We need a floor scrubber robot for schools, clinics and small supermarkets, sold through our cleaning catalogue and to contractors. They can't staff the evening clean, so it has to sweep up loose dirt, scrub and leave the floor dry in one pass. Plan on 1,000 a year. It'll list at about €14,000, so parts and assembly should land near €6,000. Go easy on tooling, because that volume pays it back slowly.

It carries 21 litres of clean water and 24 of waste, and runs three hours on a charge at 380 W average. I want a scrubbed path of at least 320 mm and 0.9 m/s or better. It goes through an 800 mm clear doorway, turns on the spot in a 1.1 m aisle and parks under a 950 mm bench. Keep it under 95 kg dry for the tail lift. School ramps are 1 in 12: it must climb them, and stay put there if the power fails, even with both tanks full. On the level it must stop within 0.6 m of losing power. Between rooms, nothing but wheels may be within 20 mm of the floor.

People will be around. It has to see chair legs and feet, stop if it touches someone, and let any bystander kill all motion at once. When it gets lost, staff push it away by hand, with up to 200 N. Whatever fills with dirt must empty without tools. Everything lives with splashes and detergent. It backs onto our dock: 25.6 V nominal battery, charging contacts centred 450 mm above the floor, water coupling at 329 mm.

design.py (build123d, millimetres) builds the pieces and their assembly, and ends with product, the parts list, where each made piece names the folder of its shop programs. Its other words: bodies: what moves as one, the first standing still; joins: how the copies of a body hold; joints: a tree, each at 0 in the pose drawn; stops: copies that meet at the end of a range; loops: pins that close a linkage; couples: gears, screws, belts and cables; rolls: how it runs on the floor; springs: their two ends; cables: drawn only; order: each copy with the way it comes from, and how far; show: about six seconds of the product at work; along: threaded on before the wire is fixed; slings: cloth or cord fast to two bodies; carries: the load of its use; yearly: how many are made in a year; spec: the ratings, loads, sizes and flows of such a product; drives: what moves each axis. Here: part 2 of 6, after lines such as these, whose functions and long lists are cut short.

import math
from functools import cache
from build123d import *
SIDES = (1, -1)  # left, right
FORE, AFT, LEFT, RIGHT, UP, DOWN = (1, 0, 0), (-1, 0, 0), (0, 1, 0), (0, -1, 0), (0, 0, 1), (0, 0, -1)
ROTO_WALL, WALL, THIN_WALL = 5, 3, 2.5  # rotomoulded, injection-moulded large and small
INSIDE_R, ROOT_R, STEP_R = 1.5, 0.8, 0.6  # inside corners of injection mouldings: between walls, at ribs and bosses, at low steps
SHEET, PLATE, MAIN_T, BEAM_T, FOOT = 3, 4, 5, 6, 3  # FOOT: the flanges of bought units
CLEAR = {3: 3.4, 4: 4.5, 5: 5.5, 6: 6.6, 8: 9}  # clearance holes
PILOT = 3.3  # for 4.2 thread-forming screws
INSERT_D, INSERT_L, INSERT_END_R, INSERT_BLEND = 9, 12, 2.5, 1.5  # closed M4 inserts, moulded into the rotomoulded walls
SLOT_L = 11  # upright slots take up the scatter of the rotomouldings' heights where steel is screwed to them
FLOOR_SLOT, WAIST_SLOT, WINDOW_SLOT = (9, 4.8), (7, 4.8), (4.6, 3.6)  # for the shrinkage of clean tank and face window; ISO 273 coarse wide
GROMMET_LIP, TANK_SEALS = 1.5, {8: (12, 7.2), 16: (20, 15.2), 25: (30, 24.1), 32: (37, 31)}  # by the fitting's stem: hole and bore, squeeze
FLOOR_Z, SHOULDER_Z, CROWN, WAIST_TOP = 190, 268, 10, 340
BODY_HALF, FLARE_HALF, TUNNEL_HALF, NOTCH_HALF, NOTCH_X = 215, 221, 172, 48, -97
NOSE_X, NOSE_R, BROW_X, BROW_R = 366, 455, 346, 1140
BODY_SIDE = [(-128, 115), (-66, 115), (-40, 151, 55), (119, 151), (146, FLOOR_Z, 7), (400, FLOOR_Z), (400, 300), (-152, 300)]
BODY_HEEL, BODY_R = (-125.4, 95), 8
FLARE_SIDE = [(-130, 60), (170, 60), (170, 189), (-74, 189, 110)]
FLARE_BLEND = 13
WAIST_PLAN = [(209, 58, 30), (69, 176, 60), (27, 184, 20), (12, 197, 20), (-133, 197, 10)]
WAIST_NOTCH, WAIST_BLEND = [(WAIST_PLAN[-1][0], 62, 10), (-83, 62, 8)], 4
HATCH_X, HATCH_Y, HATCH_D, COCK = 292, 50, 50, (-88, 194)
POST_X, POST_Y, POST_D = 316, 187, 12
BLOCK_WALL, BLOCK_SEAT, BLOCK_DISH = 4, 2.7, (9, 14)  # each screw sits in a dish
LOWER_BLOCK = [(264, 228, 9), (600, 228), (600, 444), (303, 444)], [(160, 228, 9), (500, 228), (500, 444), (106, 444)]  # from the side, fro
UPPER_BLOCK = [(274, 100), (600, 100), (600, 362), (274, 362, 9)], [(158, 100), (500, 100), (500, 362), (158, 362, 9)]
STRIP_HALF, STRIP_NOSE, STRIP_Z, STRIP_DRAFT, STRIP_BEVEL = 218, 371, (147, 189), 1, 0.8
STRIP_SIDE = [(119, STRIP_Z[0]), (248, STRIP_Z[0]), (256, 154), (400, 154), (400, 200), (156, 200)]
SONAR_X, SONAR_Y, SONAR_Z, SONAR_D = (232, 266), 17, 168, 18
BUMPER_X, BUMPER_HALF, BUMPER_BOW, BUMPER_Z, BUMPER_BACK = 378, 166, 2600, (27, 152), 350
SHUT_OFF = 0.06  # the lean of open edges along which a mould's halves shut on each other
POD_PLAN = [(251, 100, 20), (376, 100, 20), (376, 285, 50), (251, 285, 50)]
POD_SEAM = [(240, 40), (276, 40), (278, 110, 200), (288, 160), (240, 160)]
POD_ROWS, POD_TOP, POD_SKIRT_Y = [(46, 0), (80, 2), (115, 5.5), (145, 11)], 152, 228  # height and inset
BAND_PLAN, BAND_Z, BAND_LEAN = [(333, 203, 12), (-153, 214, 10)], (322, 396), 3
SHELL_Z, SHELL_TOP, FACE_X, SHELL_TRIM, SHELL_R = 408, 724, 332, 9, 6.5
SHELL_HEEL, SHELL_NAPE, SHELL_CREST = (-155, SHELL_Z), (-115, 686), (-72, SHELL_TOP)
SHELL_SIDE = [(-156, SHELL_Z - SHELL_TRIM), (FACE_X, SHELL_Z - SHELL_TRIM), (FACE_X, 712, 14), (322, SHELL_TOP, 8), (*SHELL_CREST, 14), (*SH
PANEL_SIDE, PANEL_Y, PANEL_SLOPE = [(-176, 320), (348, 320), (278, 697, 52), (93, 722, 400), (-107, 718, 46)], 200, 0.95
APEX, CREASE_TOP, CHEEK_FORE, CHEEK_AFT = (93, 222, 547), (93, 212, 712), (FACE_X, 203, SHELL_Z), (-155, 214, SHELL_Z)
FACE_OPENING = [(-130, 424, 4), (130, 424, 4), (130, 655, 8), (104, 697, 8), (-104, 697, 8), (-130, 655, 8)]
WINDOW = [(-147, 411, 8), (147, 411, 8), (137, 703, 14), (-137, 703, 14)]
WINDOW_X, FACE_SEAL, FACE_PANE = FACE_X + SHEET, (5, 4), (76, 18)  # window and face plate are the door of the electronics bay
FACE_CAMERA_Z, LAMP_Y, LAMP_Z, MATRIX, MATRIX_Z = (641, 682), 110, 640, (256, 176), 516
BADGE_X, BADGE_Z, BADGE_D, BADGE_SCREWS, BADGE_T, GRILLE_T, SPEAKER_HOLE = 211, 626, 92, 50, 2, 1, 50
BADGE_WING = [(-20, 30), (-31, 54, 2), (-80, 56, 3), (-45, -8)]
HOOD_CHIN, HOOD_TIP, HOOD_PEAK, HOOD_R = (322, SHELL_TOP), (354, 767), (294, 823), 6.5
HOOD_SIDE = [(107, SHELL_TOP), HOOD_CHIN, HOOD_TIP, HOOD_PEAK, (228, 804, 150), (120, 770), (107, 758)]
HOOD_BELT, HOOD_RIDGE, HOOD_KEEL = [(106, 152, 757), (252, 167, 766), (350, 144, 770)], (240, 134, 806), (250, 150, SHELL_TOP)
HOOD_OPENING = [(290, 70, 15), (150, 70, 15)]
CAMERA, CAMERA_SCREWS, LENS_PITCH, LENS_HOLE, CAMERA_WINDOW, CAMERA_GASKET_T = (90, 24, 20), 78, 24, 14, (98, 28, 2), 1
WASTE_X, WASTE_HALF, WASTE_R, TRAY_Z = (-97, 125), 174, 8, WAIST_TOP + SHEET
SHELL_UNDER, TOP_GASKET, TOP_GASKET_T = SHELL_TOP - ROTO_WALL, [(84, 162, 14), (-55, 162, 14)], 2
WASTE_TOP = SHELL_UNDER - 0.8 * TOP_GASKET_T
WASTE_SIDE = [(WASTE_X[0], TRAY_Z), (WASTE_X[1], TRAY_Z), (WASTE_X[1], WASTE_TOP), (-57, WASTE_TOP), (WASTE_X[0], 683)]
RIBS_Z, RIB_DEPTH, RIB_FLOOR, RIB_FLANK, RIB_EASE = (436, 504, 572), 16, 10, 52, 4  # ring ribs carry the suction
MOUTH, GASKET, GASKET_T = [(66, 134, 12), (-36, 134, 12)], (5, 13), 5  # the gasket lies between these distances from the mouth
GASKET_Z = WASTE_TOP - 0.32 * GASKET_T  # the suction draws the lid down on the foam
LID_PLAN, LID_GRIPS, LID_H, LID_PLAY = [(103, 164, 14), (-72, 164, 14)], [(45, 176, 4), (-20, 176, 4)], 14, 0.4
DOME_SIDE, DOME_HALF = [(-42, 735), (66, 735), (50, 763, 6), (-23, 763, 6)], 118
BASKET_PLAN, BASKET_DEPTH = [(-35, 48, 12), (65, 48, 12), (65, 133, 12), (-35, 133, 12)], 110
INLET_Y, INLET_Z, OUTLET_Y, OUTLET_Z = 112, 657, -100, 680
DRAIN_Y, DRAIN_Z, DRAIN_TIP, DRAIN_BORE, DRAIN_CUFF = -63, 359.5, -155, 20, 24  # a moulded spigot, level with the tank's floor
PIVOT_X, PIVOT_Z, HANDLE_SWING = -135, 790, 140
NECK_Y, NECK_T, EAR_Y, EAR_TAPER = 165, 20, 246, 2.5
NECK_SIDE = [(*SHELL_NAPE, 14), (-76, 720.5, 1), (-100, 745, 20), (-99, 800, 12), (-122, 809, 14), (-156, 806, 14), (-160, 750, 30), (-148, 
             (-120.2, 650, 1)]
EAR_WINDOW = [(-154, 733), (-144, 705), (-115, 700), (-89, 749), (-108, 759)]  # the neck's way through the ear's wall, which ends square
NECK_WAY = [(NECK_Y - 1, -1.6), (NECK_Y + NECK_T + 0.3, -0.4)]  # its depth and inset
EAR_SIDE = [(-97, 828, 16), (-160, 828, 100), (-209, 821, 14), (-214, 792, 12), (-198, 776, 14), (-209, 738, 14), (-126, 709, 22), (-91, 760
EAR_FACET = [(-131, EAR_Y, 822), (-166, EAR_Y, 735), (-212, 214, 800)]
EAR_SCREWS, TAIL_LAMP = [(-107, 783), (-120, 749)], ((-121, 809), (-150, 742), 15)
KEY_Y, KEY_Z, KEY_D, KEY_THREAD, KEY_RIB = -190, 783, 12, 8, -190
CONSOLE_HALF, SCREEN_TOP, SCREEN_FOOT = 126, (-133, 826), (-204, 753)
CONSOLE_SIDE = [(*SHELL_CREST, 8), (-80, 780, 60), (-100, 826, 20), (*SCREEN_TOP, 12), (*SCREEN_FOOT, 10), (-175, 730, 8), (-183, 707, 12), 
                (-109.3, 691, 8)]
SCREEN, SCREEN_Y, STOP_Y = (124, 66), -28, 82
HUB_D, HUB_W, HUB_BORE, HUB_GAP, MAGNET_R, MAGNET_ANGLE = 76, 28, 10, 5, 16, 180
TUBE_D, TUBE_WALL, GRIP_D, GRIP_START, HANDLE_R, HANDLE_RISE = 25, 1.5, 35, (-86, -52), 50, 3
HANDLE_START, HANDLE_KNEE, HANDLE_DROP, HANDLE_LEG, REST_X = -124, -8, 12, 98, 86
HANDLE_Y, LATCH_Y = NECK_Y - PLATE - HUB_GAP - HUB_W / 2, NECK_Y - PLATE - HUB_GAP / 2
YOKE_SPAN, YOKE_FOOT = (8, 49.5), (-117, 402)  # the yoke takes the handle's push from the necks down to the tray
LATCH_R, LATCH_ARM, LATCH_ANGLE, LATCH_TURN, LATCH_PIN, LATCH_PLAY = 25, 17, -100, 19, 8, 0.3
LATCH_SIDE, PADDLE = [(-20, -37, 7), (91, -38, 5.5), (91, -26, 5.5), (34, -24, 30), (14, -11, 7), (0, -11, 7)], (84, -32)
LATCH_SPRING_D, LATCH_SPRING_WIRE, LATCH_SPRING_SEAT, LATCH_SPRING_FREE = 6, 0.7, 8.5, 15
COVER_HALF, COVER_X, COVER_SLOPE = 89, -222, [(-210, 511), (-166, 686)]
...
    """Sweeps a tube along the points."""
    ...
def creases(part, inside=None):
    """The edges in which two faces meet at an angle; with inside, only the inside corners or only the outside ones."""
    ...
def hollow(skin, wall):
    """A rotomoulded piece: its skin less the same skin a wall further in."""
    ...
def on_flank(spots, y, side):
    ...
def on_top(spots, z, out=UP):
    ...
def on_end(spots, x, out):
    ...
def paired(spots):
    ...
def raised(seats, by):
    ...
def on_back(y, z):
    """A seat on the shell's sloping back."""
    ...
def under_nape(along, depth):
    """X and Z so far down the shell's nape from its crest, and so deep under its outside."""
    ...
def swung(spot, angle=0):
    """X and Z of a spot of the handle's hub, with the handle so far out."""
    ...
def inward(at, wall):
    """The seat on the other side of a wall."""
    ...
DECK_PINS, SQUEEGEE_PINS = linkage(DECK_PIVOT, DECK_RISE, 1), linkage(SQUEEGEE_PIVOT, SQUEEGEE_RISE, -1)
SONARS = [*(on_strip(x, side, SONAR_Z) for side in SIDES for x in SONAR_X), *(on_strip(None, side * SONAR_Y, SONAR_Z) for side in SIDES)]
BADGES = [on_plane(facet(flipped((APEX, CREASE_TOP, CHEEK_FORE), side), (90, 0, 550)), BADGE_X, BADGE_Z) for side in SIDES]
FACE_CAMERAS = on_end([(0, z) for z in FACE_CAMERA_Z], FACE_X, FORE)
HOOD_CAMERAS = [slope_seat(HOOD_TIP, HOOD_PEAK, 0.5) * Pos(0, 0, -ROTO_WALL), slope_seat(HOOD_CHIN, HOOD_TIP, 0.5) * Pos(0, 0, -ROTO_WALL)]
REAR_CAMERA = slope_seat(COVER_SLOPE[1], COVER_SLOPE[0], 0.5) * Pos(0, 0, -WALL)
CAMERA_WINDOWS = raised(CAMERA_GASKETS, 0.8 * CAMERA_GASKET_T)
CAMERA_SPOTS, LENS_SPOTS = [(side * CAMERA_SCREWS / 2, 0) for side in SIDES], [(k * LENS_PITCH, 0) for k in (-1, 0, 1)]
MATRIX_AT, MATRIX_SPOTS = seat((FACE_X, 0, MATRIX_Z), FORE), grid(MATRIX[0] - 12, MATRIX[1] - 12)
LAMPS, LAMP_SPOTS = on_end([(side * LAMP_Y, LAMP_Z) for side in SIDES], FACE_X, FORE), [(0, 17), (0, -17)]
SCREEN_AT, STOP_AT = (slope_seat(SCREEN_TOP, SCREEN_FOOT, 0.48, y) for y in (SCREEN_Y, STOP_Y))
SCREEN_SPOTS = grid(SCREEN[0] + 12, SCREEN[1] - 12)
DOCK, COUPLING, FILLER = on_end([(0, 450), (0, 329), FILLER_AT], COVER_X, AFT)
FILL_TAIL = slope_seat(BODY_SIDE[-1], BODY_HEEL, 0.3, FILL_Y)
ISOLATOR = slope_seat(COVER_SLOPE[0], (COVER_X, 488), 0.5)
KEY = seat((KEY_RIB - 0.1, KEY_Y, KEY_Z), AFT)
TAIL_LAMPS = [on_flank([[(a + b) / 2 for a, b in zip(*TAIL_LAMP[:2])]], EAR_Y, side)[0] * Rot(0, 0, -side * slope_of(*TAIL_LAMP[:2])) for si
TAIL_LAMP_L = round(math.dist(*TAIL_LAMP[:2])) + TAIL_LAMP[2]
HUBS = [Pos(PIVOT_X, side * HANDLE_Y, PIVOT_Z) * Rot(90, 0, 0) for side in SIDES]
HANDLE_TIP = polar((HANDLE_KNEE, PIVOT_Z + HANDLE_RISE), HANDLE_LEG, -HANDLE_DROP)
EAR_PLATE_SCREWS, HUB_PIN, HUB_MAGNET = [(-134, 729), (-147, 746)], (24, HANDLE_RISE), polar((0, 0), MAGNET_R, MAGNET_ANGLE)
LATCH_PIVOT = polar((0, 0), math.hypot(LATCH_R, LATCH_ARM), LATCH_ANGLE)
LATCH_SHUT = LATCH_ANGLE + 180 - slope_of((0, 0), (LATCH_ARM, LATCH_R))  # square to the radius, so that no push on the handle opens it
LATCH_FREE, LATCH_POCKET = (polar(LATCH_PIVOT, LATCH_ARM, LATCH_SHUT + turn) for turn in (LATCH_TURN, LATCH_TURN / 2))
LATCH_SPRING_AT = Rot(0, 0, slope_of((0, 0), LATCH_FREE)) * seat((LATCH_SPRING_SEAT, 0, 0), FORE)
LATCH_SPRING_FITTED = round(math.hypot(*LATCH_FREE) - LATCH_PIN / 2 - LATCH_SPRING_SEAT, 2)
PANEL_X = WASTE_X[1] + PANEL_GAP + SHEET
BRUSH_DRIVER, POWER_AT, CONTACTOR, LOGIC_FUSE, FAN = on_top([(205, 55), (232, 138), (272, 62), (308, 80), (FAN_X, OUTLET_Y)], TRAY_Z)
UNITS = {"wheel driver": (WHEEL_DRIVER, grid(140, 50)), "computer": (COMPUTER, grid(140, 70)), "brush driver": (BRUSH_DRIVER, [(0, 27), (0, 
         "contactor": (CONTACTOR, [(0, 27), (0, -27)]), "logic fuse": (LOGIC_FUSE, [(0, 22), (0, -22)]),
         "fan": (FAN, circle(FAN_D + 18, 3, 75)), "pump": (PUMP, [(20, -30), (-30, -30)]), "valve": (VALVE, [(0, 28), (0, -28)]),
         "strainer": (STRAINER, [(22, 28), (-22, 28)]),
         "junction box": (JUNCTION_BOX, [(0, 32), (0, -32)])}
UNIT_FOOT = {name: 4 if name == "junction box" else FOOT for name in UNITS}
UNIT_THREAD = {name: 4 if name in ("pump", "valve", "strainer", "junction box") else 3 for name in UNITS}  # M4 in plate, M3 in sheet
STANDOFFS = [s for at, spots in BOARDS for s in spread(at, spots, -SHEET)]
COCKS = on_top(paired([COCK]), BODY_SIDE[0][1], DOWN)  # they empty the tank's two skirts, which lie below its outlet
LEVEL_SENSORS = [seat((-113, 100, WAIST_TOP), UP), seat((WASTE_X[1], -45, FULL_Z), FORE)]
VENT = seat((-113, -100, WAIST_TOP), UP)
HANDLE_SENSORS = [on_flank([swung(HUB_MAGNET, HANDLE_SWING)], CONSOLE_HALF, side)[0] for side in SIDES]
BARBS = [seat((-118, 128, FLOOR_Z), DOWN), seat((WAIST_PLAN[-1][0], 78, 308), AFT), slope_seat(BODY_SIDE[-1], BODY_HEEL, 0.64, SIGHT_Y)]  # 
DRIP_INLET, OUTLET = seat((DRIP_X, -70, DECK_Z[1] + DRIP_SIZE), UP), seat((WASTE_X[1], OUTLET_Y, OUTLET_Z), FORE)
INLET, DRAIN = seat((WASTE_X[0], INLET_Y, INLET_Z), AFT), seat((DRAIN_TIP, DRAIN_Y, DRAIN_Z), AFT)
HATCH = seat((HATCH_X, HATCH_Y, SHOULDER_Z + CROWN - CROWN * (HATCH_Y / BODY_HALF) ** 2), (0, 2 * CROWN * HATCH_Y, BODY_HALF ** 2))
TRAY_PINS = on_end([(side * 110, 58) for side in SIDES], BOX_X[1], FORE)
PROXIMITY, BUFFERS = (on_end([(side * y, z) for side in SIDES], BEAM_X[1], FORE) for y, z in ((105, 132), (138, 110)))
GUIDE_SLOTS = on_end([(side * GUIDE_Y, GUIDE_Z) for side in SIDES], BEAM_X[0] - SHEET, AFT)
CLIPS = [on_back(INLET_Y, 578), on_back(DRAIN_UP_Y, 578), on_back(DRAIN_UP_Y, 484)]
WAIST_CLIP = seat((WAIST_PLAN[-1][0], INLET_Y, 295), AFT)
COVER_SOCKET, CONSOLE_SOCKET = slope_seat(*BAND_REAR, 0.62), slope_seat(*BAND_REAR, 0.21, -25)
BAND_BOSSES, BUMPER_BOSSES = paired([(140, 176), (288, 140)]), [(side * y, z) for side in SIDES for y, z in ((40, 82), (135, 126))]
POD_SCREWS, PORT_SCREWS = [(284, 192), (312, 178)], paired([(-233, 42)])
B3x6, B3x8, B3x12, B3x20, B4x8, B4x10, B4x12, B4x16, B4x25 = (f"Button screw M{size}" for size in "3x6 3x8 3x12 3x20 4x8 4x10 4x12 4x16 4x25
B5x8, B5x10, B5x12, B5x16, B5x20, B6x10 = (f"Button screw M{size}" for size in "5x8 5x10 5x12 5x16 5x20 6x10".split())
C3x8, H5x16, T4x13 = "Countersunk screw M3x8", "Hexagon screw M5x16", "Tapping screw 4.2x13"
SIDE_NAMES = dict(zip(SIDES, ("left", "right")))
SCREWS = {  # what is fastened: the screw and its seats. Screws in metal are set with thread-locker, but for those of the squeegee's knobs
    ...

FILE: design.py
    "lidar": (B3x8, on_top([(LIDAR_X + side * 15, 0) for side in SIDES], TRAY_Z)),
    "waste tank": (B4x12, on_end([(20, 402), (-20, 402)], BOX_X[0] - SHEET, AFT)),
    "panel top": (B4x12, on_end([(0, 690), (148, 690)], PANEL_X, FORE)),
    "panel foot": (B3x6, on_top([(152, 158)], TRAY_Z + SHEET)), "panel to tank": (B4x12, on_top([(152, -6)], TRAY_Z + SHEET)),
    **{name: ({3: B3x6, 4: B4x8}[UNIT_THREAD[name]], spread(at, spots, UNIT_FOOT[name])) for name, (at, spots) in UNITS.items()},
    "boards": (B3x6, raised(STANDOFFS, STANDOFF_H + BOARD_T)),
    "face": (C3x8, [*spread(MATRIX_AT, MATRIX_SPOTS, SHEET), *(s for at in FACE_CAMERAS for s in spread(at, CAMERA_SPOTS, SHEET)),
                    *(s for at in LAMPS for s in spread(at, LAMP_SPOTS, SHEET))]),
    "hood cameras": (B3x12, [s for at in CAMERA_WINDOWS[:2] for s in spread(at, CAMERA_SPOTS, CAMERA_WINDOW[2])]),
    "rear camera": (B3x12, spread(CAMERA_WINDOWS[2], CAMERA_SPOTS, CAMERA_WINDOW[2])),
    "hood": (B4x12, on_top(paired([(136, 100), (290, 100)]), SHELL_UNDER, DOWN)),
    "badges": (B3x12, [s for at in BADGES for s in spread(at, grid(BADGE_SCREWS, BADGE_SCREWS), BADGE_T + GRILLE_T)]),
    "necks": (B5x20, [inward(slope_seat(SHELL_CREST, SHELL_NAPE, part, side * (NECK_Y + NECK_T / 2)), ROTO_WALL + PLATE)
                      for side in SIDES for part in (0.3, 0.7)]),
    "yoke": (B4x8, [s for side in SIDES for s in on_flank([YOKE_FOOT], TRAY_HALF, side)]),  # reached through the gap behind the light strip
    "console": (B4x16, [inward(slope_seat(SHELL_CREST, SHELL_NAPE, 0.45, side * 70), ROTO_WALL + PLATE) for side in SIDES]),
    "screen": (B3x8, spread(SCREEN_AT, SCREEN_SPOTS, WALL)),
    "ear plates": (B4x25, [s for side in SIDES for s in on_flank(EAR_PLATE_SCREWS, NECK_Y + NECK_T, side)]),
    **{f"{SIDE_NAMES[side]} paddle": (B5x12, on_flank([swung(PADDLE)], LATCH_Y + PLATE / 2, side)) for side in SIDES},
    "ears": (B4x8, [s for side in SIDES for s in on_flank(EAR_SCREWS, NECK_Y + NECK_T + THIN_WALL, side)]),
    "shell": (B4x12, on_top(paired([(-24, 154), (56, 154)]), SHELL_TOP)),
    "window": (B3x12, on_end([(side * y, z) for side in SIDES for y, z in ((136, 422), (119, 688))], WINDOW_X + WALL, FORE)),
    "dock contacts": (B4x12, spread(DOCK, [(32, 0), (-32, 0)], 6)),
    "filler": (B4x8, spread(FILLER, FILLER_SCREWS)),
    "rear cover": (B4x12, [seat(on_back(side * 56, z).position - Vector(4, 0, 0), AFT) for side in SIDES for z in (425, 655)]),
    "suction clip": (B4x12, raised(CLIPS[:1], 6)), "drain clips": (B4x12, raised(CLIPS[1:], 6)),
    "waist clip": (B4x12, raised([WAIST_CLIP], 4)),
}


def seats(*groups):
    return [at for group in groups for at in SCREWS[group][1]]


INSERTS = {
    "Clean tank": [*raised(seats("clean tank"), -MAIN_T), *raised(seats("lower blocks"), -BLOCK_SEAT), *raised(seats("tray"), -SHEET),
                   *raised(seats("panel to tank"), -2 * SHEET), WAIST_CLIP],
    "Waste tank": [*raised(seats("waste tank"), -2 * SHEET), *raised(seats("panel top"), -SHEET - PANEL_GAP), *raised(seats("shell"), WASTE_TOP - SHELL_TOP)],
    "Shell": [*raised(seats("rear cover"), -4.7), *CLIPS],
    "Hood": raised(seats("hood"), -ROTO_WALL),
    "Console": raised(seats("console"), -ROTO_WALL - PLATE),
}
SCREEN_INSERTS, WINDOW_INSERTS = spread(SCREEN_AT, SCREEN_SPOTS), raised(seats("window"), -WALL - SHEET)
SIGHT_TUBE = [(-142, SIGHT_Y, 372), (-178, SIGHT_Y, 372), *(tuple((BARBS[2] * Pos(0, 0, out)).position) for out in (31, GROMMET_LIP + 2))]
HOOD_WAY, CONSOLE_WAY, EAR_WAY = (220, 0), (-136, 22), (-176, 752)


# ---------------------------------------------------------------- skins: each gives the outer body, or with w the room w further in

@cache
def lower_body_core():
    """BODY_R under size; grown again, it has round edges."""
    r, crown_r, lean = BODY_R, BODY_HALF ** 2 / (2 * CROWN), (NOSE_X - BROW_X) / (SHOULDER_Z - FLOOR_Z)
    with BuildPart() as body:
        plan(oblong(-170, 400, -BODY_HALF, BODY_HALF), 100, 300, r)
        with Locations((NOSE_X - NOSE_R, 0, 200)):
            Cylinder(NOSE_R - r, 200, rotation=(0, 0, 180), mode=Mode.INTERSECT)
        with Locations((BROW_X - BROW_R, 0, SHOULDER_Z - 70)):  # the brow leans back
            Cone(*(BROW_R + lean * h - r * math.hypot(1, lean) for h in (180, -40)), 220, rotation=(0, 0, 180), mode=Mode.INTERSECT)
        with Locations((100, 0, SHOULDER_Z + CROWN - crown_r)):
            Cylinder(crown_r - r, 700, rotation=(0, 90, 0), mode=Mode.INTERSECT)
        flank([BODY_HEEL, (420, BODY_HEEL[1]), (420, 300), BODY_SIDE[-1]], -300, 300, r, Mode.INTERSECT)
    return body.part


def grown(core, by):
    with BuildPart() as body:
        add(core)
        offset(amount=by)
    return body.part


@cache
def lower_body(w=0):
    return grown(lower_body_core(), BODY_R - w)


@cache
def clean_tank_core():
    r, step = BODY_R, FLARE_HALF - BODY_HALF
    with BuildPart() as flare:  # wheel arch
        shift = r * math.hypot(step, FLARE_BLEND) / step
        tapered(FLARE_SIDE, [(y, (y - FLARE_HALF) * FLARE_BLEND / step + shift) for y in (BODY_HALF - r - 2, FLARE_HALF - r + 1)], Plane.XZ)
        plan([(-150, -FLARE_HALF), (20, -FLARE_HALF), (200, 5 - BODY_HALF), (200, -180), (-150, -180)], 60, 260, r, Mode.INTERSECT)
    with BuildPart() as tank:
        add(lower_body_core())
        add([flare.part, flare.part.mirror(Plane.XZ)])
        flank([(-170, BODY_SIDE[0][1]), *BODY_SIDE[1:-1], (-170, 300)], -300, 300, r, Mode.INTERSECT)
        across(oblong(-TUNNEL_HALF, TUNNEL_HALF, 50, FLOOR_Z, 4), -200, 180, -r, Mode.SUBTRACT)  # room for the chassis
        plan(oblong(-200, NOTCH_X, -NOTCH_HALF, NOTCH_HALF, 4), 100, 400, -r, Mode.SUBTRACT)  # room for the spine
    return tank.part


@cache
def clean_tank_skin(w=0):
    with BuildPart() as waist:
        plan(whole([*WAIST_PLAN, *WAIST_NOTCH]), SHOULDER_Z - 30, WAIST_TOP - w, w)
        fillet(waist.edges().group_by(Axis.Z)[-1], BODY_R - w)
    with BuildPart() as tank:
        add([grown(clean_tank_core(), BODY_R - w), waist.part])
        on_shoulder = [e for e in tank.edges() if SHOULDER_Z - w - 1 < e.bounding_box().min.Z and e.bounding_box().max.Z < SHOULDER_Z + CROWN + 1]
        fillet([e for e in on_shoulder if waist.part.is_inside(e @ 0.5, 0.01)], WAIST_BLEND + w)
    return tank.part


@cache
def strip_skin(w=0):
    low, high = STRIP_Z[0] - bool(w), STRIP_Z[1] + (1 if w else -STRIP_BEVEL)
    inset, radius = w + (low - STRIP_Z[0]) * math.tan(math.radians(STRIP_DRAFT)), NOSE_R + STRIP_NOSE - NOSE_X
    with BuildPart() as strip:
        with BuildSketch(Plane.XY.offset(low)) as foot_print:
            add(outline(oblong(100 - 2 * w, 420, -STRIP_HALF, STRIP_HALF), inset))
            with Locations(Pos(STRIP_NOSE - radius, 0) * Rot(0, 0, 180)):
                Circle(radius - inset, mode=Mode.INTERSECT)
            fillet([v for v in foot_print.vertices() if v.X > 200], 10 - inset)
        extrude(amount=high - low, taper=STRIP_DRAFT)
        if not w:
            extrude(strip.faces().sort_by(Axis.Z)[-1], amount=STRIP_BEVEL, taper=45)
    return strip.part


@cache
def bumper_skin(w=0):
    low, high, over = BUMPER_Z[0] - bool(w), BUMPER_Z[1] - w, bool(w)
    with BuildPart() as bumper:
        with Locations((BUMPER_X - BUMPER_BOW, 0, low)):
            Cone(BUMPER_BOW - w, BUMPER_BOW - 3 - w, 130, rotation=(0, 0, 180), align=(Align.CENTER, Align.CENTER, Align.MIN))
        flank([(BUMPER_BACK - over, low), (400, low + 50 * SHUT_OFF), (400, high - 0.6), (BUMPER_BACK - over, high)], -200, 200, mode=Mode.INTERSECT)
        fillet([e for e in bumper.edges() if e.center().X > BUMPER_BACK + 15 and e.center().Z > high - 2], 5 - w)
        plan(whole([(400, BUMPER_HALF + over - 40 * SHUT_OFF), (340, BUMPER_HALF + over + 20 * SHUT_OFF)]), 0, 200, mode=Mode.INTERSECT)
    return bumper.part


@cache
def pod_skin(w=0):
    (low, _), (high, inset) = POD_ROWS[0], POD_ROWS[-1]
    with BuildPart() as pod:
        tapered(POD_PLAN, [(z - 0.4 * w * (z == high) - bool(w) * (z == low), i + w) for z, i in POD_ROWS], ruled=False)
        tapered(POD_PLAN, [(high - 0.4 * w, inset + w), (POD_TOP - w, inset + POD_TOP - high + 0.4 * w)])
        if w == WALL:
            fillet(pod.edges().group_by(Axis.Z)[-1], INSIDE_R)
    return pod.part


@cache
def pod_outside():
    """Behind its seam the pod is set in."""
    with BuildPart() as step:
        flank(POD_SEAM, 90, 300)
        add(pod_skin(1), mode=Mode.SUBTRACT)
    return pod_skin().cut(step.part)


@cache
def band_skin(w=0):
    lean = BAND_LEAN / (BAND_Z[1] - BAND_Z[0])
    with BuildPart() as band:
        tapered(whole(BAND_PLAN), [(z, w + (BAND_Z[1] - z) * lean) for z in (BAND_Z[0] + w, BAND_Z[1] + (w > 0))])
        fillet(band.edges().group_by(Axis.Z)[0], INSIDE_R if w > 0 else 1.5 - w)
    return band.part


def cheeks(side):
    """The three facets of the shell's side: front, rear and lower."""
    return [facet(flipped((APEX, *pair), side), (90, 0, 550)) for pair in ((CREASE_TOP, CHEEK_FORE), (CREASE_TOP, CHEEK_AFT), (CHEEK_FORE, CHEEK_AFT))]


@cache
def shell_core():
    r = SHELL_R
    with BuildPart() as shell:
        tapered(PANEL_SIDE, [(y, (y - PANEL_Y) * PANEL_SLOPE + r * math.hypot(1, PANEL_SLOPE)) for y in (0, 226)], Plane.XZ)
        flank(SHELL_SIDE, -230, 0, r, Mode.INTERSECT)
        for cheek in cheeks(-1):
            split(bisect_by=cheek.offset(-r), keep=Keep.BOTTOM)
        mirror(about=Plane.XZ)
    return shell.part


@cache
def shell_skin(w=0):
    return grown(shell_core(), SHELL_R - w)


@cache
def hood_skin(w=0):
    r = HOOD_R
    with BuildPart() as hood:
        flank(HOOD_SIDE, -200, 200, r)
        for side in SIDES:
            for third in (HOOD_RIDGE, HOOD_KEEL):
                for pair in (HOOD_BELT[:2], HOOD_BELT[1:]):
                    split(bisect_by=facet(flipped((*pair, third), side), (240, 0, 760)).offset(-r), keep=Keep.BOTTOM)
        offset(amount=r - w)
    return hood.part


def rounded_prism(corners, half, edge_r, w):
    with BuildPart() as prism:
        flank(corners, w - half, half - w, w)
        fillet([e for e in prism.edges() if e.bounding_box().size.Y < 1], edge_r - w)
    return prism.part


@cache
def waste_tank_core():
    r, flank_angle = WASTE_R, math.radians(RIB_FLANK)
    floor, side = RIB_FLOOR / 2 + r * math.tan(flank_angle / 2), RIB_DEPTH / math.tan(flank_angle)
    half = [(floor - RIB_EASE, r + RIB_DEPTH), polar((floor, r + RIB_DEPTH), RIB_EASE, -RIB_FLANK), (floor + side, r)]
    rib = [*((-dz, inset) for dz, inset in half[::-1]), *half]
    with BuildPart() as tank:
        tapered(oblong(*WASTE_X, -WASTE_HALF, WASTE_HALF), [(TRAY_Z, r), *((z + dz, inset) for z in RIBS_Z for dz, inset in rib), (WASTE_TOP, r)])
        flank(WASTE_SIDE, -WASTE_HALF, WASTE_HALF, r, Mode.INTERSECT)
    return tank.part


@cache
def waste_tank_skin(w=0):
    r, root = HOSE_BORE / 2 - w, DRAIN_TIP - WASTE_X[0] - 12
    with BuildPart() as spigot:
        turned([(0, root), (r, root), (r, -w, 6 - w), (0, -w)])
    with BuildPart() as tank:
        add([grown(waste_tank_core(), WASTE_R - w), DRAIN * spigot.part])
        if w:  # inside, the wall rounds the spigot's root
            fillet([e for e in tank.edges() if e.center().X > WASTE_X[0] and abs(math.dist(tuple(e @ 0.5)[1:], (DRAIN_Y, DRAIN_Z)) - r) < 0.01], w)
    return tank.part


@cache
def console_skin(w=0):
    return rounded_prism(CONSOLE_SIDE, CONSOLE_HALF, 6.5, w)


@cache
def ear_skin(w=0):
    with BuildPart() as ear:  # the right one
        tapered(EAR_SIDE, [(NECK_Y - bool(w), w), (EAR_Y - w, w + EAR_TAPER)], Plane.XZ)
        split(bisect_by=facet(flipped(EAR_FACET, -1), (PIVOT_X, -NECK_Y, PIVOT_Z)).offset(-w), keep=Keep.BOTTOM)
        fillet([e for e in ear.edges() if e.bounding_box().max.Y < -NECK_Y - 20], INSIDE_R if w else 3.5)
    return ear.part


@cache
def lid_skin(w=0):
    with BuildPart() as dome:
        flank([(DOME_SIDE[0][0] - 3, 730), (DOME_SIDE[1][0] + 3, 730), *DOME_SIDE[2:]], -150, 150, w)
        across([(-DOME_HALF - 22, 720), (DOME_HALF + 22, 720), (DOME_HALF, 770), (-DOME_HALF, 770)], -60, 80, w, Mode.INTERSECT)
    with BuildPart() as lid:
        for corners in (LID_PLAN, LID_GRIPS):
            tapered(whole(corners), [(SHELL_TOP - bool(w), w), (SHELL_TOP + LID_H - w, w + 0.7)])
        fillet(lid.edges().group_by(Axis.Z)[-1], INSIDE_R if w else 2.5)
        add(dome.part)
    return lid.part


@cache
def rear_cover_skin(w=0):
    with BuildPart() as cover:
        flank(COVER_SIDE, -100, 100, w)
        plan(whole([(-70, COVER_HALF + 2), (-240, COVER_HALF - 1)]), 280, 700, w, Mode.INTERSECT)
        for side in SIDES:
            for bevel in COVER_BEVELS:
                split(bisect_by=facet(flipped(bevel, side), (-150, 0, 450)).offset(-w), keep=Keep.BOTTOM)
        if w == WALL:
            fillet([e for e in creases(cover.part) if e.center().X < COVER_SIDE[0][0] - 10], INSIDE_R)
        flank(COVER_RIM, -100, 100, w / 3, Mode.SUBTRACT)
    return cover.part


# ---------------------------------------------------------------- body, tanks and covers

@cache
def insert_room(w=0):
    with BuildPart() as room:
        turned([(0, -INSERT_L - w), (INSERT_D / 2 + w, -INSERT_L - w, INSERT_END_R + 0.9 * w), (INSERT_D / 2 + w, 2), (0, 2)])
    return room.part


def with_inserts(skin, host):
    """A skin with the pockets that its inserts fill. The wall closes behind each as a boss, so no fixing pierces a tank."""
    def pocketed(w=0):
        with BuildPart() as body:
            add(skin(w))
            with Locations(*INSERTS[host]):
                add(insert_room(w), mode=Mode.SUBTRACT)
            if w:
                fillet(body.edges(Select.NEW), INSERT_BLEND)
        return body.part
    return pocketed


def make_clean_tank():
    with BuildPart() as tank:
        hollow(with_inserts(clean_tank_skin, "Clean tank"), ROTO_WALL)
        drill([HATCH], HATCH_D, 9)
        drill([*BARBS, *COCKS], TANK_SEALS[8][0], 8)
        drill([LEVEL_SENSORS[0], VENT], TANK_SEALS[16][0], 8)
        drill([FILL_TAIL], TANK_SEALS[FILL_BORE][0], 8)
    return tank.part


def make_waste_tank():
    with BuildPart() as tank:
        hollow(with_inserts(waste_tank_skin, "Waste tank"), ROTO_WALL)
        plan(whole(MOUTH), WASTE_TOP - 7, SHELL_TOP, mode=Mode.SUBTRACT)
        drill([DRAIN], DRAIN_BORE, 8)
        drill([INLET, OUTLET], TANK_SEALS[HOSE_BORE][0], 8)
        drill(LEVEL_SENSORS[1:], TANK_SEALS[16][0], 8)
    return tank.part


def make_top_gasket():
    """Between the waste tank and the shell, it keeps rinsing water out of the electronics bay."""
    with BuildPart() as gasket:
        plan(whole(TOP_GASKET), 0, TOP_GASKET_T)
        plan(whole(MOUTH), 0, TOP_GASKET_T, -GASKET[1] - LID_PLAY, Mode.SUBTRACT)
        drill(raised(seats("shell"), TOP_GASKET_T - SHELL_TOP), CLEAR[4], 3)
    return gasket.part


def make_shell():
    with BuildPart() as shell:
        hollow(with_inserts(shell_skin, "Shell"), ROTO_WALL)
        split(bisect_by=Plane.XY.offset(SHELL_Z))
        across(FACE_OPENING, FACE_X - 7, FACE_X + 1, mode=Mode.SUBTRACT)
        plan(whole(MOUTH), SHELL_UNDER - 2, SHELL_TOP + 1, -GASKET[1] - LID_PLAY, Mode.SUBTRACT)
        drill(seats("shell", "hood", "console"), CLEAR[4], 11)
        drill(seats("necks"), CLEAR[5], 11)
        drill(seats("badges"), CLEAR[3], 10)
        drill(WINDOW_INSERTS, 4, 7)
        drill(BADGES, SPEAKER_HOLE, 7)
        drill(on_top([HOOD_WAY], SHELL_TOP), 24, 7)
        drill([seat(on_back(INLET_Y, INLET_Z).position, AFT)], HOSE_CORE - 1, 9, -4)
    return shell.part


def make_hood():
    with BuildPart() as hood:
        hollow(with_inserts(hood_skin, "Hood"), ROTO_WALL)
        plan(whole(HOOD_OPENING), SHELL_TOP - 1, SHELL_TOP + 7, mode=Mode.SUBTRACT)
        drill(seats("hood cameras"), CLEAR[3], 9)
        drill([s for at in HOOD_CAMERAS for s in spread(at, LENS_SPOTS, ROTO_WALL)], LENS_HOLE, 6)
    return hood.part


def make_camera_window():
    """An oval pane with a raised bezel over a camera's lenses."""
    w, h, t = CAMERA_WINDOW
    with BuildPart() as window:
        with BuildSketch():
            SlotOverall(w, h)
        extrude(amount=t + 1, taper=5)
        with BuildSketch(Plane.XY.offset(t)):
            SlotOverall(w - 5, h - 5)
        extrude(amount=1, taper=-15, mode=Mode.SUBTRACT)
        drill(spread(Location(), CAMERA_SPOTS, t), CLEAR[3], 3)
    return window.part


def make_camera_gasket():
    with BuildPart() as gasket:
        with BuildSketch():
            SlotOverall(*CAMERA_WINDOW[:2])
        extrude(amount=CAMERA_GASKET_T)
        drill(spread(Location(), LENS_SPOTS, CAMERA_GASKET_T), LENS_HOLE, 2)
        drill(spread(Location(), CAMERA_SPOTS, CAMERA_GASKET_T), CLEAR[3], 2)
    return gasket.part


def make_console():
    with BuildPart() as console:
        hollow(with_inserts(console_skin, "Console"), ROTO_WALL)
        extrude(Plane(SCREEN_AT).offset(1) * outline(screen_opening()), amount=-8, mode=Mode.SUBTRACT)
        drill(SCREEN_INSERTS, 4, 7)
        drill([STOP_AT], 22.3, 7)  # IEC 60947-5-1 panel hole
        drill(on_top([CONSOLE_WAY], 690, DOWN), 18, 12)
        drill([at for side in SIDES for at in on_flank([EAR_WAY], CONSOLE_HALF, side)], 10, 7)
        drill(HANDLE_SENSORS, 8, 7)
    return console.part


def screen_opening():
    return oblong(-SCREEN[0] / 2, SCREEN[0] / 2, -SCREEN[1] / 2, SCREEN[1] / 2, 5)


def bosses(seats, d, z0, z1):
    """Bosses with draft, d across at z1 and growing toward their root at z0."""
    grown = d + 0.03 * (z1 - z0)
    with Locations(*(at * Pos(0, 0, (z0 + z1) / 2) for at in seats)):
        Cone(grown / 2, d / 2, z1 - z0)


def pockets(seats, d, depth):
    """Drafted pockets over screw seats."""
    with Locations(*raised(seats, depth / 2)):
        Cone(d / 2, d / 2 + 0.012 * depth, depth, mode=Mode.SUBTRACT)

def make_waist_band():
    floor = BAND_Z[0] + WALL
    with BuildPart() as band:
        hollow(band_skin, WALL)
        bosses(on_top(BAND_BOSSES, WAIST_TOP), 8, floor - WAIST_TOP - 1, 0)
        drill(on_top(BAND_BOSSES, WAIST_TOP), PILOT, 14)
        plan(whole(WAIST_PLAN), BAND_Z[0] - 1, floor + 1, -1, Mode.SUBTRACT)
        drill(on_top([(LIDAR_X, 0)], floor), LIDAR_D + 4, 5)
        drill(on_top(paired([(POST_X, POST_Y)]), floor), POST_D + 0.6, 5)
        bosses(raised([FAN], -SHEET), EXHAUST_D + 5, floor - WAIST_TOP - 1, 0)  # a collar leads the fan's damp air out through the floor
        with Locations((FAN_X, OUTLET_Y, floor + 10)):
            Cone(EXHAUST_D / 2, EXHAUST_D / 2 + 0.3, 20, mode=Mode.SUBTRACT)
        fillet(creases(band.part, inside=True).group_by(Axis.Z)[0], ROOT_R)
        for k, half in enumerate((17, 24, 24, 17)):
            plan(oblong(FAN_X - 20 + 11 * k, FAN_X - 13 + 11 * k, OUTLET_Y - half, OUTLET_Y + half, 3), BAND_Z[0] - 1, floor + 1, mode=Mode.SUBTRACT)
        drill(seats("upper blocks"), CLEAR[4], 9)
        across([(DRAIN_Y - 20.5, DRAIN_Z - 21, 19), (DRAIN_Y + 20.5, DRAIN_Z - 21, 19), (DRAIN_Y + 21.5, 400), (DRAIN_Y - 21.5, 400)], -160, -144,
               mode=Mode.SUBTRACT)  # the drain's clamp is reached here
        drill([COVER_SOCKET], COVER_SOCKET_D + 0.5, 5)
        drill([CONSOLE_SOCKET], CONSOLE_SOCKET_D + 0.5, 5)
        drill(on_end([SIGHT_TUBE[0][1:]], BAND_PLAN[1][0], AFT), SIGHT_D, 7)
    return band.part


def make_sensor_strip():
    with BuildPart() as strip:
        hollow(strip_skin, WALL)
        flank(STRIP_SIDE, -300, 300, mode=Mode.INTERSECT)
        drill(SONARS, SONAR_D, 5)
        drill(seats("sensor strip"), CLEAR[4], 5)
    return strip.part


def block_room(upper, w=0):
    """The corner of space that the left block fills, upper or lower."""
    side, front = UPPER_BLOCK if upper else LOWER_BLOCK
    with BuildPart() as room:
        flank(side, 80, 520, -w)
        across(front, 200, 620, -w, Mode.INTERSECT)
    return room.part


@cache
def block_skin(upper, w=0):
    """The left corner block; with w, the corner that it wraps."""
    with BuildPart() as block:
        add((band_skin if upper else lower_body)(w - BLOCK_WALL))
        add(block_room(upper, w), mode=Mode.INTERSECT)
        if not w:
            (floor, rim), depth = BLOCK_DISH, BLOCK_WALL - BLOCK_SEAT
            with Locations(*raised(seats("upper blocks" if upper else "lower blocks")[:2], depth)):
                Cone(floor / 2, rim - floor / 2, 2 * depth, mode=Mode.SUBTRACT)
    return block.part


@cache
def corner_block(upper):
    with BuildPart() as block:
        add(block_skin(upper))
        add(block_skin(upper, BLOCK_WALL), mode=Mode.SUBTRACT)
        drill(seats("upper blocks" if upper else "lower blocks")[:2], CLEAR[4], 6)
        drill(on_top([(POST_X, POST_Y)], BAND_Z[0] + 1), POST_D + 0.2, 60)
    return block.part


def other_side(part):
    with BuildPart() as piece:
        add(part)
        mirror(about=Plane.XZ, mode=Mode.REPLACE)
    return piece.part


def make_left_upper_block():
    return corner_block(True)


def make_right_upper_block():
    return other_side(corner_block(True))


def make_left_lower_block():
    return corner_block(False)


def make_right_lower_block():
    return other_side(corner_block(False))


def make_bumper():
    with BuildPart() as bumper:
        bosses(on_end(BUMPER_BOSSES, BUMPER_BEAM_X, AFT), 8, -30, 0)
        add(bumper_skin(1), mode=Mode.INTERSECT)
        add(bumper_skin().cut(bumper_skin(WALL)))
        for spots, depth in ((BUMPER_BOSSES[::2], 13.5), (BUMPER_BOSSES[1::2], 10)):  # cored down to the wall
            drill(on_end(spots, BUMPER_BEAM_X, AFT), PILOT, depth)
    return bumper.part


def pod_notch():
    """The pod's rear wall is open toward the brush arm."""
    return [(100, 30), (POD_SKIRT_Y + 2, 30), (POD_SKIRT_Y, POD_TOP - WALL), (100, POD_TOP - WALL)]


@cache
def make_left_pod():
    with BuildPart() as pod:
        add(pod_outside())
        add(pod_skin(WALL), mode=Mode.SUBTRACT)
        across([(BUMPER_HALF + 2.5, 40), (300, 40), (300, 160), (BUMPER_HALF + 1, 160)], 200, 400, mode=Mode.INTERSECT)  # open toward the bumper
        across(pod_notch(), 240, 280, mode=Mode.SUBTRACT)
        drill(seats("pods")[:2], CLEAR[4], 5)
    return pod.part


def make_right_pod():
    return other_side(make_left_pod())


@cache
def ear_cap():
    with BuildPart() as ear:
        hollow(ear_skin, THIN_WALL)
        tapered(EAR_WINDOW, NECK_WAY, Plane.XZ, Mode.SUBTRACT)
        posts = [inward(at, 0) for at in on_flank(EAR_SCREWS, NECK_Y + NECK_T, -1)]
        bosses(posts, 12, NECK_Y + NECK_T - EAR_Y + 1, 0)
        fillet(ear.edges(Select.NEW), ROOT_R)
        pockets(seats("ears")[2:], 8, 62)
        drill(seats("ears")[2:], CLEAR[4], 4)
        with BuildSketch(Plane(TAIL_LAMPS[1])):
            SlotOverall(TAIL_LAMP_L, TAIL_LAMP[2])
        extrude(amount=4, both=True, mode=Mode.SUBTRACT)
    return ear.part


def make_left_ear():
    return other_side(ear_cap())


@cache
def key_rib():
    """It carries the key switch."""
    with BuildPart() as rib:
        tapered(oblong(KEY_RIB, KEY_RIB + THIN_WALL, 700, 840), [(-KEY_Y - 14, 0.13), (-KEY_Y + 56, -0.52)], Plane.XZ)
        add(ear_skin(1), mode=Mode.INTERSECT)
    return rib.part


def make_right_ear():
    with BuildPart() as ear:
        add(ear_cap())
        add(key_rib())
        fillet([e for e in ear.edges(Select.NEW) if e.center().Y < KEY_Y + 13], ROOT_R)
        drill([KEY], KEY_D + 0.3, -1, -30)
        drill([KEY], KEY_THREAD + 0.2, 4)
    return ear.part


def make_face_window():
    with BuildPart() as window:
        tapered(WINDOW, [(WINDOW_X, 0), (WINDOW_X + WALL, 0.05)], Plane.YZ)
        for grow, start, high, taper, mode in ((6, 0, 1, 20, Mode.ADD), (0, -0.6, 2, -10, Mode.SUBTRACT)):  # a bezel and a sunk pane at each camera
            with BuildSketch(Plane.YZ.offset(WINDOW_X + WALL + start)):
                with Locations(*((0, z) for z in FACE_CAMERA_Z)):
                    SlotOverall(FACE_PANE[0] + grow, FACE_PANE[1] + grow)
            extrude(amount=high, taper=taper, mode=mode)
        radial_slots(seats("window"), *WINDOW_SLOT, 4)
    return window.part


def make_lid():
    with BuildPart() as lid:
        for rib in (GASKET[1] - 0.9, GASKET[0] + 0.9):  # two ribs carry the gasket, and the outer one centres the lid
            tapered(whole(MOUTH), [(GASKET_Z + GASKET_T, -rib - 0.8), (GASKET_Z + 40, -rib - 1.2)])
            tapered(whole(MOUTH), [(GASKET_Z, -rib + 0.8), (GASKET_Z + 41, -rib + 1.2)], mode=Mode.SUBTRACT)
        add(lid_skin(1).fuse(Solid.make_box(200, 340, 8, Plane((-80, -170, WASTE_TOP)))), mode=Mode.INTERSECT)
        add(lid_skin().cut(lid_skin(THIN_WALL)))
        fillet([e for e in creases(lid.part, inside=True) if e.center().Z > SHELL_TOP + LID_H - 1], INSIDE_R)  # the dome
        fillet(creases(lid.part, inside=True).group_by(Axis.Z)[-1], ROOT_R)  # the ribs
    return lid.part


def make_lid_gasket():
    with BuildPart() as gasket:
        plan(whole(MOUTH), 0, GASKET_T, -GASKET[1])
        plan(whole(MOUTH), 0, GASKET_T, -GASKET[0], Mode.SUBTRACT)
    return gasket.part


@cache
def basket_skin(w=0):
    with BuildPart() as basket:
        tapered(BASKET_PLAN, [(WASTE_TOP - BASKET_DEPTH + w, 3 + w), (WASTE_TOP + 2 + w, w)])
        fillet(basket.edges().group_by(Axis.Z)[0], 3 - w)
        if not w:
            plan(BASKET_PLAN, WASTE_TOP, WASTE_TOP + 2, -5.5)
            fillet(basket.faces().filter_by(Plane.XY).sort_by(Axis.Z)[1].inner_wires()[0].edges(), 1)
    return basket.part


def make_basket():
    floor = WASTE_TOP - BASKET_DEPTH
    with BuildPart() as basket:
        hollow(basket_skin, 2)
        with BuildSketch(Plane.XY.offset(floor)):
            with Locations((15, 90.5)):
                with GridLocations(8, 34, 10, 2):
                    SlotOverall(28, 3.5, rotation=90)
        extrude(amount=2, mode=Mode.SUBTRACT)
        drill(on_end([(INLET_Y - 6, INLET_Z - 2)], BASKET_PLAN[0][0], AFT), 36, 8)
    return basket.part


@cache
def rear_cover_outside():
    with BuildPart() as cover:
        add(rear_cover_skin())
        pockets(seats("rear cover"), 10, 80)
    return cover.part


def make_rear_cover():
    with BuildPart() as cover:
        bosses([inward(at, 5) for at in seats("rear cover")], 15, -85, 0)
        add(rear_cover_skin(1), mode=Mode.INTERSECT)
        add(rear_cover_skin().cut(rear_cover_skin(WALL)))
        fillet([e for e in creases(cover.part, inside=True) if e.is_closed], ROOT_R)
        flank(COVER_RIM, -100, 100, mode=Mode.SUBTRACT)
        pockets(seats("rear cover"), 10, 80)
        drill(seats("rear cover"), CLEAR[4], 6)
        plan([(-204, DRAIN_Y - 21, 18), (-140, DRAIN_Y - 22), (-140, DRAIN_Y + 23), (-204, DRAIN_Y + 22, 18)], 285, 305, mode=Mode.SUBTRACT)
        y, half = FILLER_AT[0], FILL_D / 2 + 1.5
        plan([(FILL_X - half, y - half, half - 1), (-140, y - half - 1), (-140, y + half + 1), (FILL_X - half, y + half, half - 1)], 285, 318, mode=Mode.SUBTRACT)
        x, y = CONSOLE_WAY  # the cover goes on over the console's leads
        plan([(x - 9, y - 9, 8), (-100, y - 10), (-100, y + 10), (x - 9, y + 9, 8)], 680, 695, mode=Mode.SUBTRACT)
        drill(seats("rear camera"), CLEAR[3], 7)
        drill(spread(REAR_CAMERA, LENS_SPOTS, WALL), LENS_HOLE, 5)
        drill(seats("dock contacts"), CLEAR[4], 11)
        drill([DOCK], DOCK_WAY, 5)
        drill([ISOLATOR], ISOLATOR_BUSH + 0.5, 5)
        drill([COUPLING], 16, 5)
        drill([FILLER], FILLER_D + 0.5, 4)
        drill(seats("filler"), CLEAR[4], 4)
    return cover.part


def make_badge():
    with BuildPart() as badge:
        with BuildSketch():
            Circle(BADGE_D / 2)
            add(outline(BADGE_WING))
            Circle(38, mode=Mode.SUBTRACT)
            Circle(33.5)
            with GridLocations(BADGE_SCREWS, BADGE_SCREWS, 2, 2):
                Circle(6)
                Circle(CLEAR[3] / 2, mode=Mode.SUBTRACT)
            Circle(28.5, mode=Mode.SUBTRACT)
        extrude(amount=BADGE_T)
    return badge.part


def make_grille():
    with BuildPart() as grille:
        with BuildSketch():
            Circle(BADGE_D / 2 - 4)
            with Locations(*(at for at in HexLocations(3.2, 9, 9).local_locations if at.position.length < 24)):
                Circle(2.2, mode=Mode.SUBTRACT)
            with GridLocations(BADGE_SCREWS, BADGE_SCREWS, 2, 2):
                Circle(CLEAR[3] / 2, mode=Mode.SUBTRACT)
        extrude(amount=GRILLE_T)
    return grille.part


# ---------------------------------------------------------------- console and handle

def make_neck():
    with BuildPart() as neck:
        flank(NECK_SIDE, NECK_Y, NECK_Y + NECK_T)
        drill(on_flank(EAR_SCREWS, NECK_Y + NECK_T, 1), 4, NECK_T)
        drill(seats("ear plates")[:2], CLEAR[4], NECK_T)
        drill(on_flank([(PIVOT_X, PIVOT_Z)], NECK_Y + NECK_T, 1), 14, NECK_T)
        drill(seats("necks")[:2], 5, 22)
    return neck.part


def make_handle_yoke():
    y, (top, low), (x, z) = TRAY_HALF - SHEET, YOKE_SPAN, YOKE_FOOT
    (x0, z0), (x1, z1) = (under_nape(along, ROTO_WALL) for along in YOKE_SPAN)
    leg = [under_nape(top, ROTO_WALL + 12), under_nape(low, ROTO_WALL + 12), (x - 11, z - 10, 9), (x + 10, z - 10, 9)]
    with BuildPart() as yoke:
        extrude(Plane((x0, 0, z0), LEFT, (x1 - x0, 0, z1 - z0)) * outline(folded([(-y, 12), (-y, 0), (y, 0), (y, 12)], PLATE)), amount=low - top)
        for side in SIDES:
            flank(leg, *sorted((side * y, side * (y - PLATE))))
        drill(seats("necks"), CLEAR[5], 5)
        drill(seats("console"), CLEAR[4], 5)
        drill(seats("yoke"), 4, 8)
    return yoke.part


def make_ear_plate():
    start, out, width = slope_of((0, 0), LATCH_FREE), HANDLE_SWING - 0.32, LATCH_PIN + LATCH_PLAY
    with BuildPart() as plate:
        with BuildSketch(Plane.XZ):
            add(outline(EAR_SIDE))
            track = Edge.make_circle(math.hypot(*LATCH_FREE), Plane((PIVOT_X, PIVOT_Z)), start + 0.4, start + out)  # its ends are the handle's stops
            notch = Edge.make_circle(LATCH_ARM, Plane(swung(LATCH_PIVOT, out)), out + LATCH_SHUT + 0.35, out + LATCH_SHUT + LATCH_TURN - 3)
            for arc in (track, notch):
                SlotArc(arc, width, mode=Mode.SUBTRACT)
            for spot, d in (((PIVOT_X, PIVOT_Z), 12.2), *((s, 4) for s in EAR_PLATE_SCREWS), (EAR_WAY, 10)):
                with Locations(spot):
                    Circle(d / 2, mode=Mode.SUBTRACT)
        extrude(amount=PLATE)
    return plate.part


def make_latch_lever():
    with BuildPart() as lever:
        plan(LATCH_SIDE, -PLATE / 2, PLATE / 2)
        drill(on_top([LATCH_PIVOT, LATCH_FREE], PLATE / 2), LATCH_PIN + 0.1, PLATE)
        drill(on_top([PADDLE], PLATE / 2), CLEAR[5], PLATE)
    return lever.part


def make_latch_spring():
    return make_ring(LATCH_SPRING_D - 2 * LATCH_SPRING_WIRE, LATCH_SPRING_D, 0, LATCH_SPRING_FITTED)


def hub_section():
    r, z, bore = HUB_D / 2, HUB_W / 2, HUB_BORE / 2
    return [(bore, 0.5 - z), (bore + 0.5, -z), (r - 1.5, -z), (r, 1.5 - z), (r, z - 1.5), (r - 1.5, z), (bore + 0.5, z), (bore, z - 0.5)]


def make_handle_hub():
    with BuildPart() as hub:
        turned(hub_section())
        drill([seat((HUB_D / 2, HANDLE_RISE, 0), FORE)], TUBE_D, HUB_D / 2 + PIVOT_X - HANDLE_START)
        drill([LATCH_SPRING_AT], LATCH_SPRING_D + 0.5, 0, -HUB_D / 2)
        with Locations(LATCH_SPRING_AT * Pos(0, 0, -0.975)):  # the drill's point
            Cone(0, (LATCH_SPRING_D + 0.5) / 2, 1.95, mode=Mode.SUBTRACT)
        drill(on_top([LATCH_PIVOT], HUB_W / 2), LATCH_PIN, HUB_W)
        drill(on_top([LATCH_POCKET], HUB_W / 2), 14, HUB_W)  # room for the latch's pin
        drill(on_top([HUB_PIN], HUB_W / 2), 5, HUB_W)
        drill(on_top([HUB_MAGNET], HUB_W / 2), 8.1, HUB_W)  # its magnet tells that the handle is up
    return hub.part


def handle_path(start):
    half = [(start, HANDLE_Y, PIVOT_Z + HANDLE_RISE), (HANDLE_KNEE, HANDLE_Y, PIVOT_Z + HANDLE_RISE), (HANDLE_TIP[0], HANDLE_Y, HANDLE_TIP[1])]
    return [*half, *flipped(half, -1)[::-1]]


def make_handle():
    with BuildPart() as handle:
        tube(handle_path(HANDLE_START), HANDLE_R, TUBE_D, TUBE_D - 2 * TUBE_WALL)
        drill([s for at in HUBS for s in spread(at, [HUB_PIN], HUB_W / 2)], 5, HUB_W)
    return handle.part


# ---------------------------------------------------------------- chassis

def make_main_plate():
    with BuildPart() as plate:
        plan(whole(MAIN_PLATE), PLATE_Z, FLOOR_Z)
        for at in seats("sensor strip"):  # tabs that lean with the strip
            face = Plane(at * Pos(0, 0, -WALL - 0.15))
            out = Vector(face.z_dir.X, face.z_dir.Y).normalized()
            drop, lean = FLOOR_Z - face.origin.Z, math.tan(math.radians(STRIP_DRAFT))
            section = Plane(face.origin, out, out.cross(Vector(UP)))
            extrude(section * outline(folded([(STRIP_TAB * lean, -STRIP_TAB), (-drop * lean, drop), (-30, drop)], MAIN_T)), amount=11, both=True)
        drill(seats("sensor strip"), 4, 9)
        radial_slots(seats("clean tank"), *FLOOR_SLOT, 6)
        drill(seats("junction box"), 4, 9)
        drill(on_top(paired(POD_SCREWS), FLOOR_Z), 10, 6)  # for the driver
    return plate.part


def make_side_plate():
    with BuildSketch() as axle_hole:
        Circle(AXLE_THREAD / 2 + 0.15)
        Rectangle(AXLE_FLATS + 0.25, 2 * AXLE_THREAD, mode=Mode.INTERSECT)
    with BuildPart() as plate:
        with BuildSketch(Plane.XZ):
            add(outline(SIDE_PLATE))
            with Locations((0, WHEEL_R)):
                add(axle_hole.sketch, mode=Mode.SUBTRACT)
            for x, z, d in SIDE_HOLES:
                with Locations((x, z)):
                    Circle(d / 2, mode=Mode.SUBTRACT)
        extrude(amount=SIDE_T)
    return plate.part


def bulkhead(x):
    across(oblong(-SIDE_Y, SIDE_Y, BOX_Z + 7.5, PLATE_Z), x, x + SIDE_T)


def make_front_bulkhead():
    with BuildPart() as plate:
        bulkhead(BOX_X[1] - SIDE_T)
        drill(TRAY_PINS, 6, 6)
        for side in SIDES:  # cable ways
            across(oblong(*sorted((side * 52, side * 112)), HARNESS_Z - 14, 200, 5), BOX_X[1] - SIDE_T, BOX_X[1], mode=Mode.SUBTRACT)
    return plate.part


def make_rear_bulkhead():
    with BuildPart() as plate:
        bulkhead(BOX_X[0])
        drill(seats("battery tray"), 5, 9)
        drill(seats("pump", "valve", "strainer"), 4, 9)
        across(oblong(-58, 58, HARNESS_Z - 11, 200, 4), BOX_X[0], BOX_X[0] + SIDE_T, mode=Mode.SUBTRACT)  # cable way
        drill(on_end([FEED_WAY], BOX_X[0], AFT), 16, 6)
    return plate.part


def fork(web_x, tip_x, z0, z1):
    """A channel about the middle plane whose cheeks take the link pins."""
    y = (CHEEK_Y + SHEET) * math.copysign(1, tip_x - web_x)
    plan(folded([(tip_x, y), (web_x, y), (web_x, -y), (tip_x, -y)], SHEET), z0, z1)


def pin_holes(spots):
    drill(on_flank(spots, CHEEK_Y + SHEET, 1), PIN_D, 2 * CHEEK_Y + 2 * SHEET + 1)


def make_link_bracket():
    with BuildPart() as bracket:
        fork(BOX_X[1], DECK_PIVOT[0] + 13, DECK_PIVOT[1] - 10, DECK_PIVOT[1] + LINK_GAP + 10)
        pin_holes(DECK_PINS[:2])
    return bracket.part


def make_spine():
    with BuildPart() as spine:
        fork(BOX_X[0], BOX_X[0] - SPINE_DEPTH, *SPINE_Z)
        pin_holes(SQUEEGEE_PINS[:2])
        drill(on_flank([(SQUEEGEE_ANCHOR[0] - 1, SQUEEGEE_ANCHOR[1])], CHEEK_Y + SHEET, 1), 16, 4)  # the anchor pin goes in here
        across(oblong(-33, 33, HARNESS_Z - 11, FLOOR_Z + 4, 4), BOX_X[0] - SHEET, BOX_X[0], mode=Mode.SUBTRACT)  # cable way
        slot(seats("waste tank"), SLOT_L, CLEAR[4], 4)
    return spine.part


def beam_holes():
    drill(PROXIMITY, 8, 80)
    drill(on_end([(0, SONAR_Z - 2)], BEAM_X[1], FORE), 20, 80)  # cable way


def make_caster_beam():
    with BuildPart() as beam:
        flank(folded([(BEAM_X[0], CASTER_H), (BEAM_X[1], CASTER_H), (BEAM_X[1], PLATE_Z)], BEAM_T), -BEAM_HALF, BEAM_HALF)
        drill(seats("casters"), 6, 9.5)
        drill(GUIDE_SLOTS, 10, 80)
        beam_holes()
    return beam.part


def make_caster_stay():
    with BuildPart() as stay:
        across(oblong(-BEAM_HALF, BEAM_HALF, CASTER_H + BEAM_T, PLATE_Z), BEAM_X[0], BEAM_X[0] + BEAM_T)
        beam_holes()
        drill(PROXIMITY, 12, 80)  # for the grommets
        slot(GUIDE_SLOTS, GUIDE_SLOT[0] + 3, GUIDE_SLOT[1] + 3, 10, upright=False)
        drill(seats("guide strip"), 4, 10)
    return stay.part
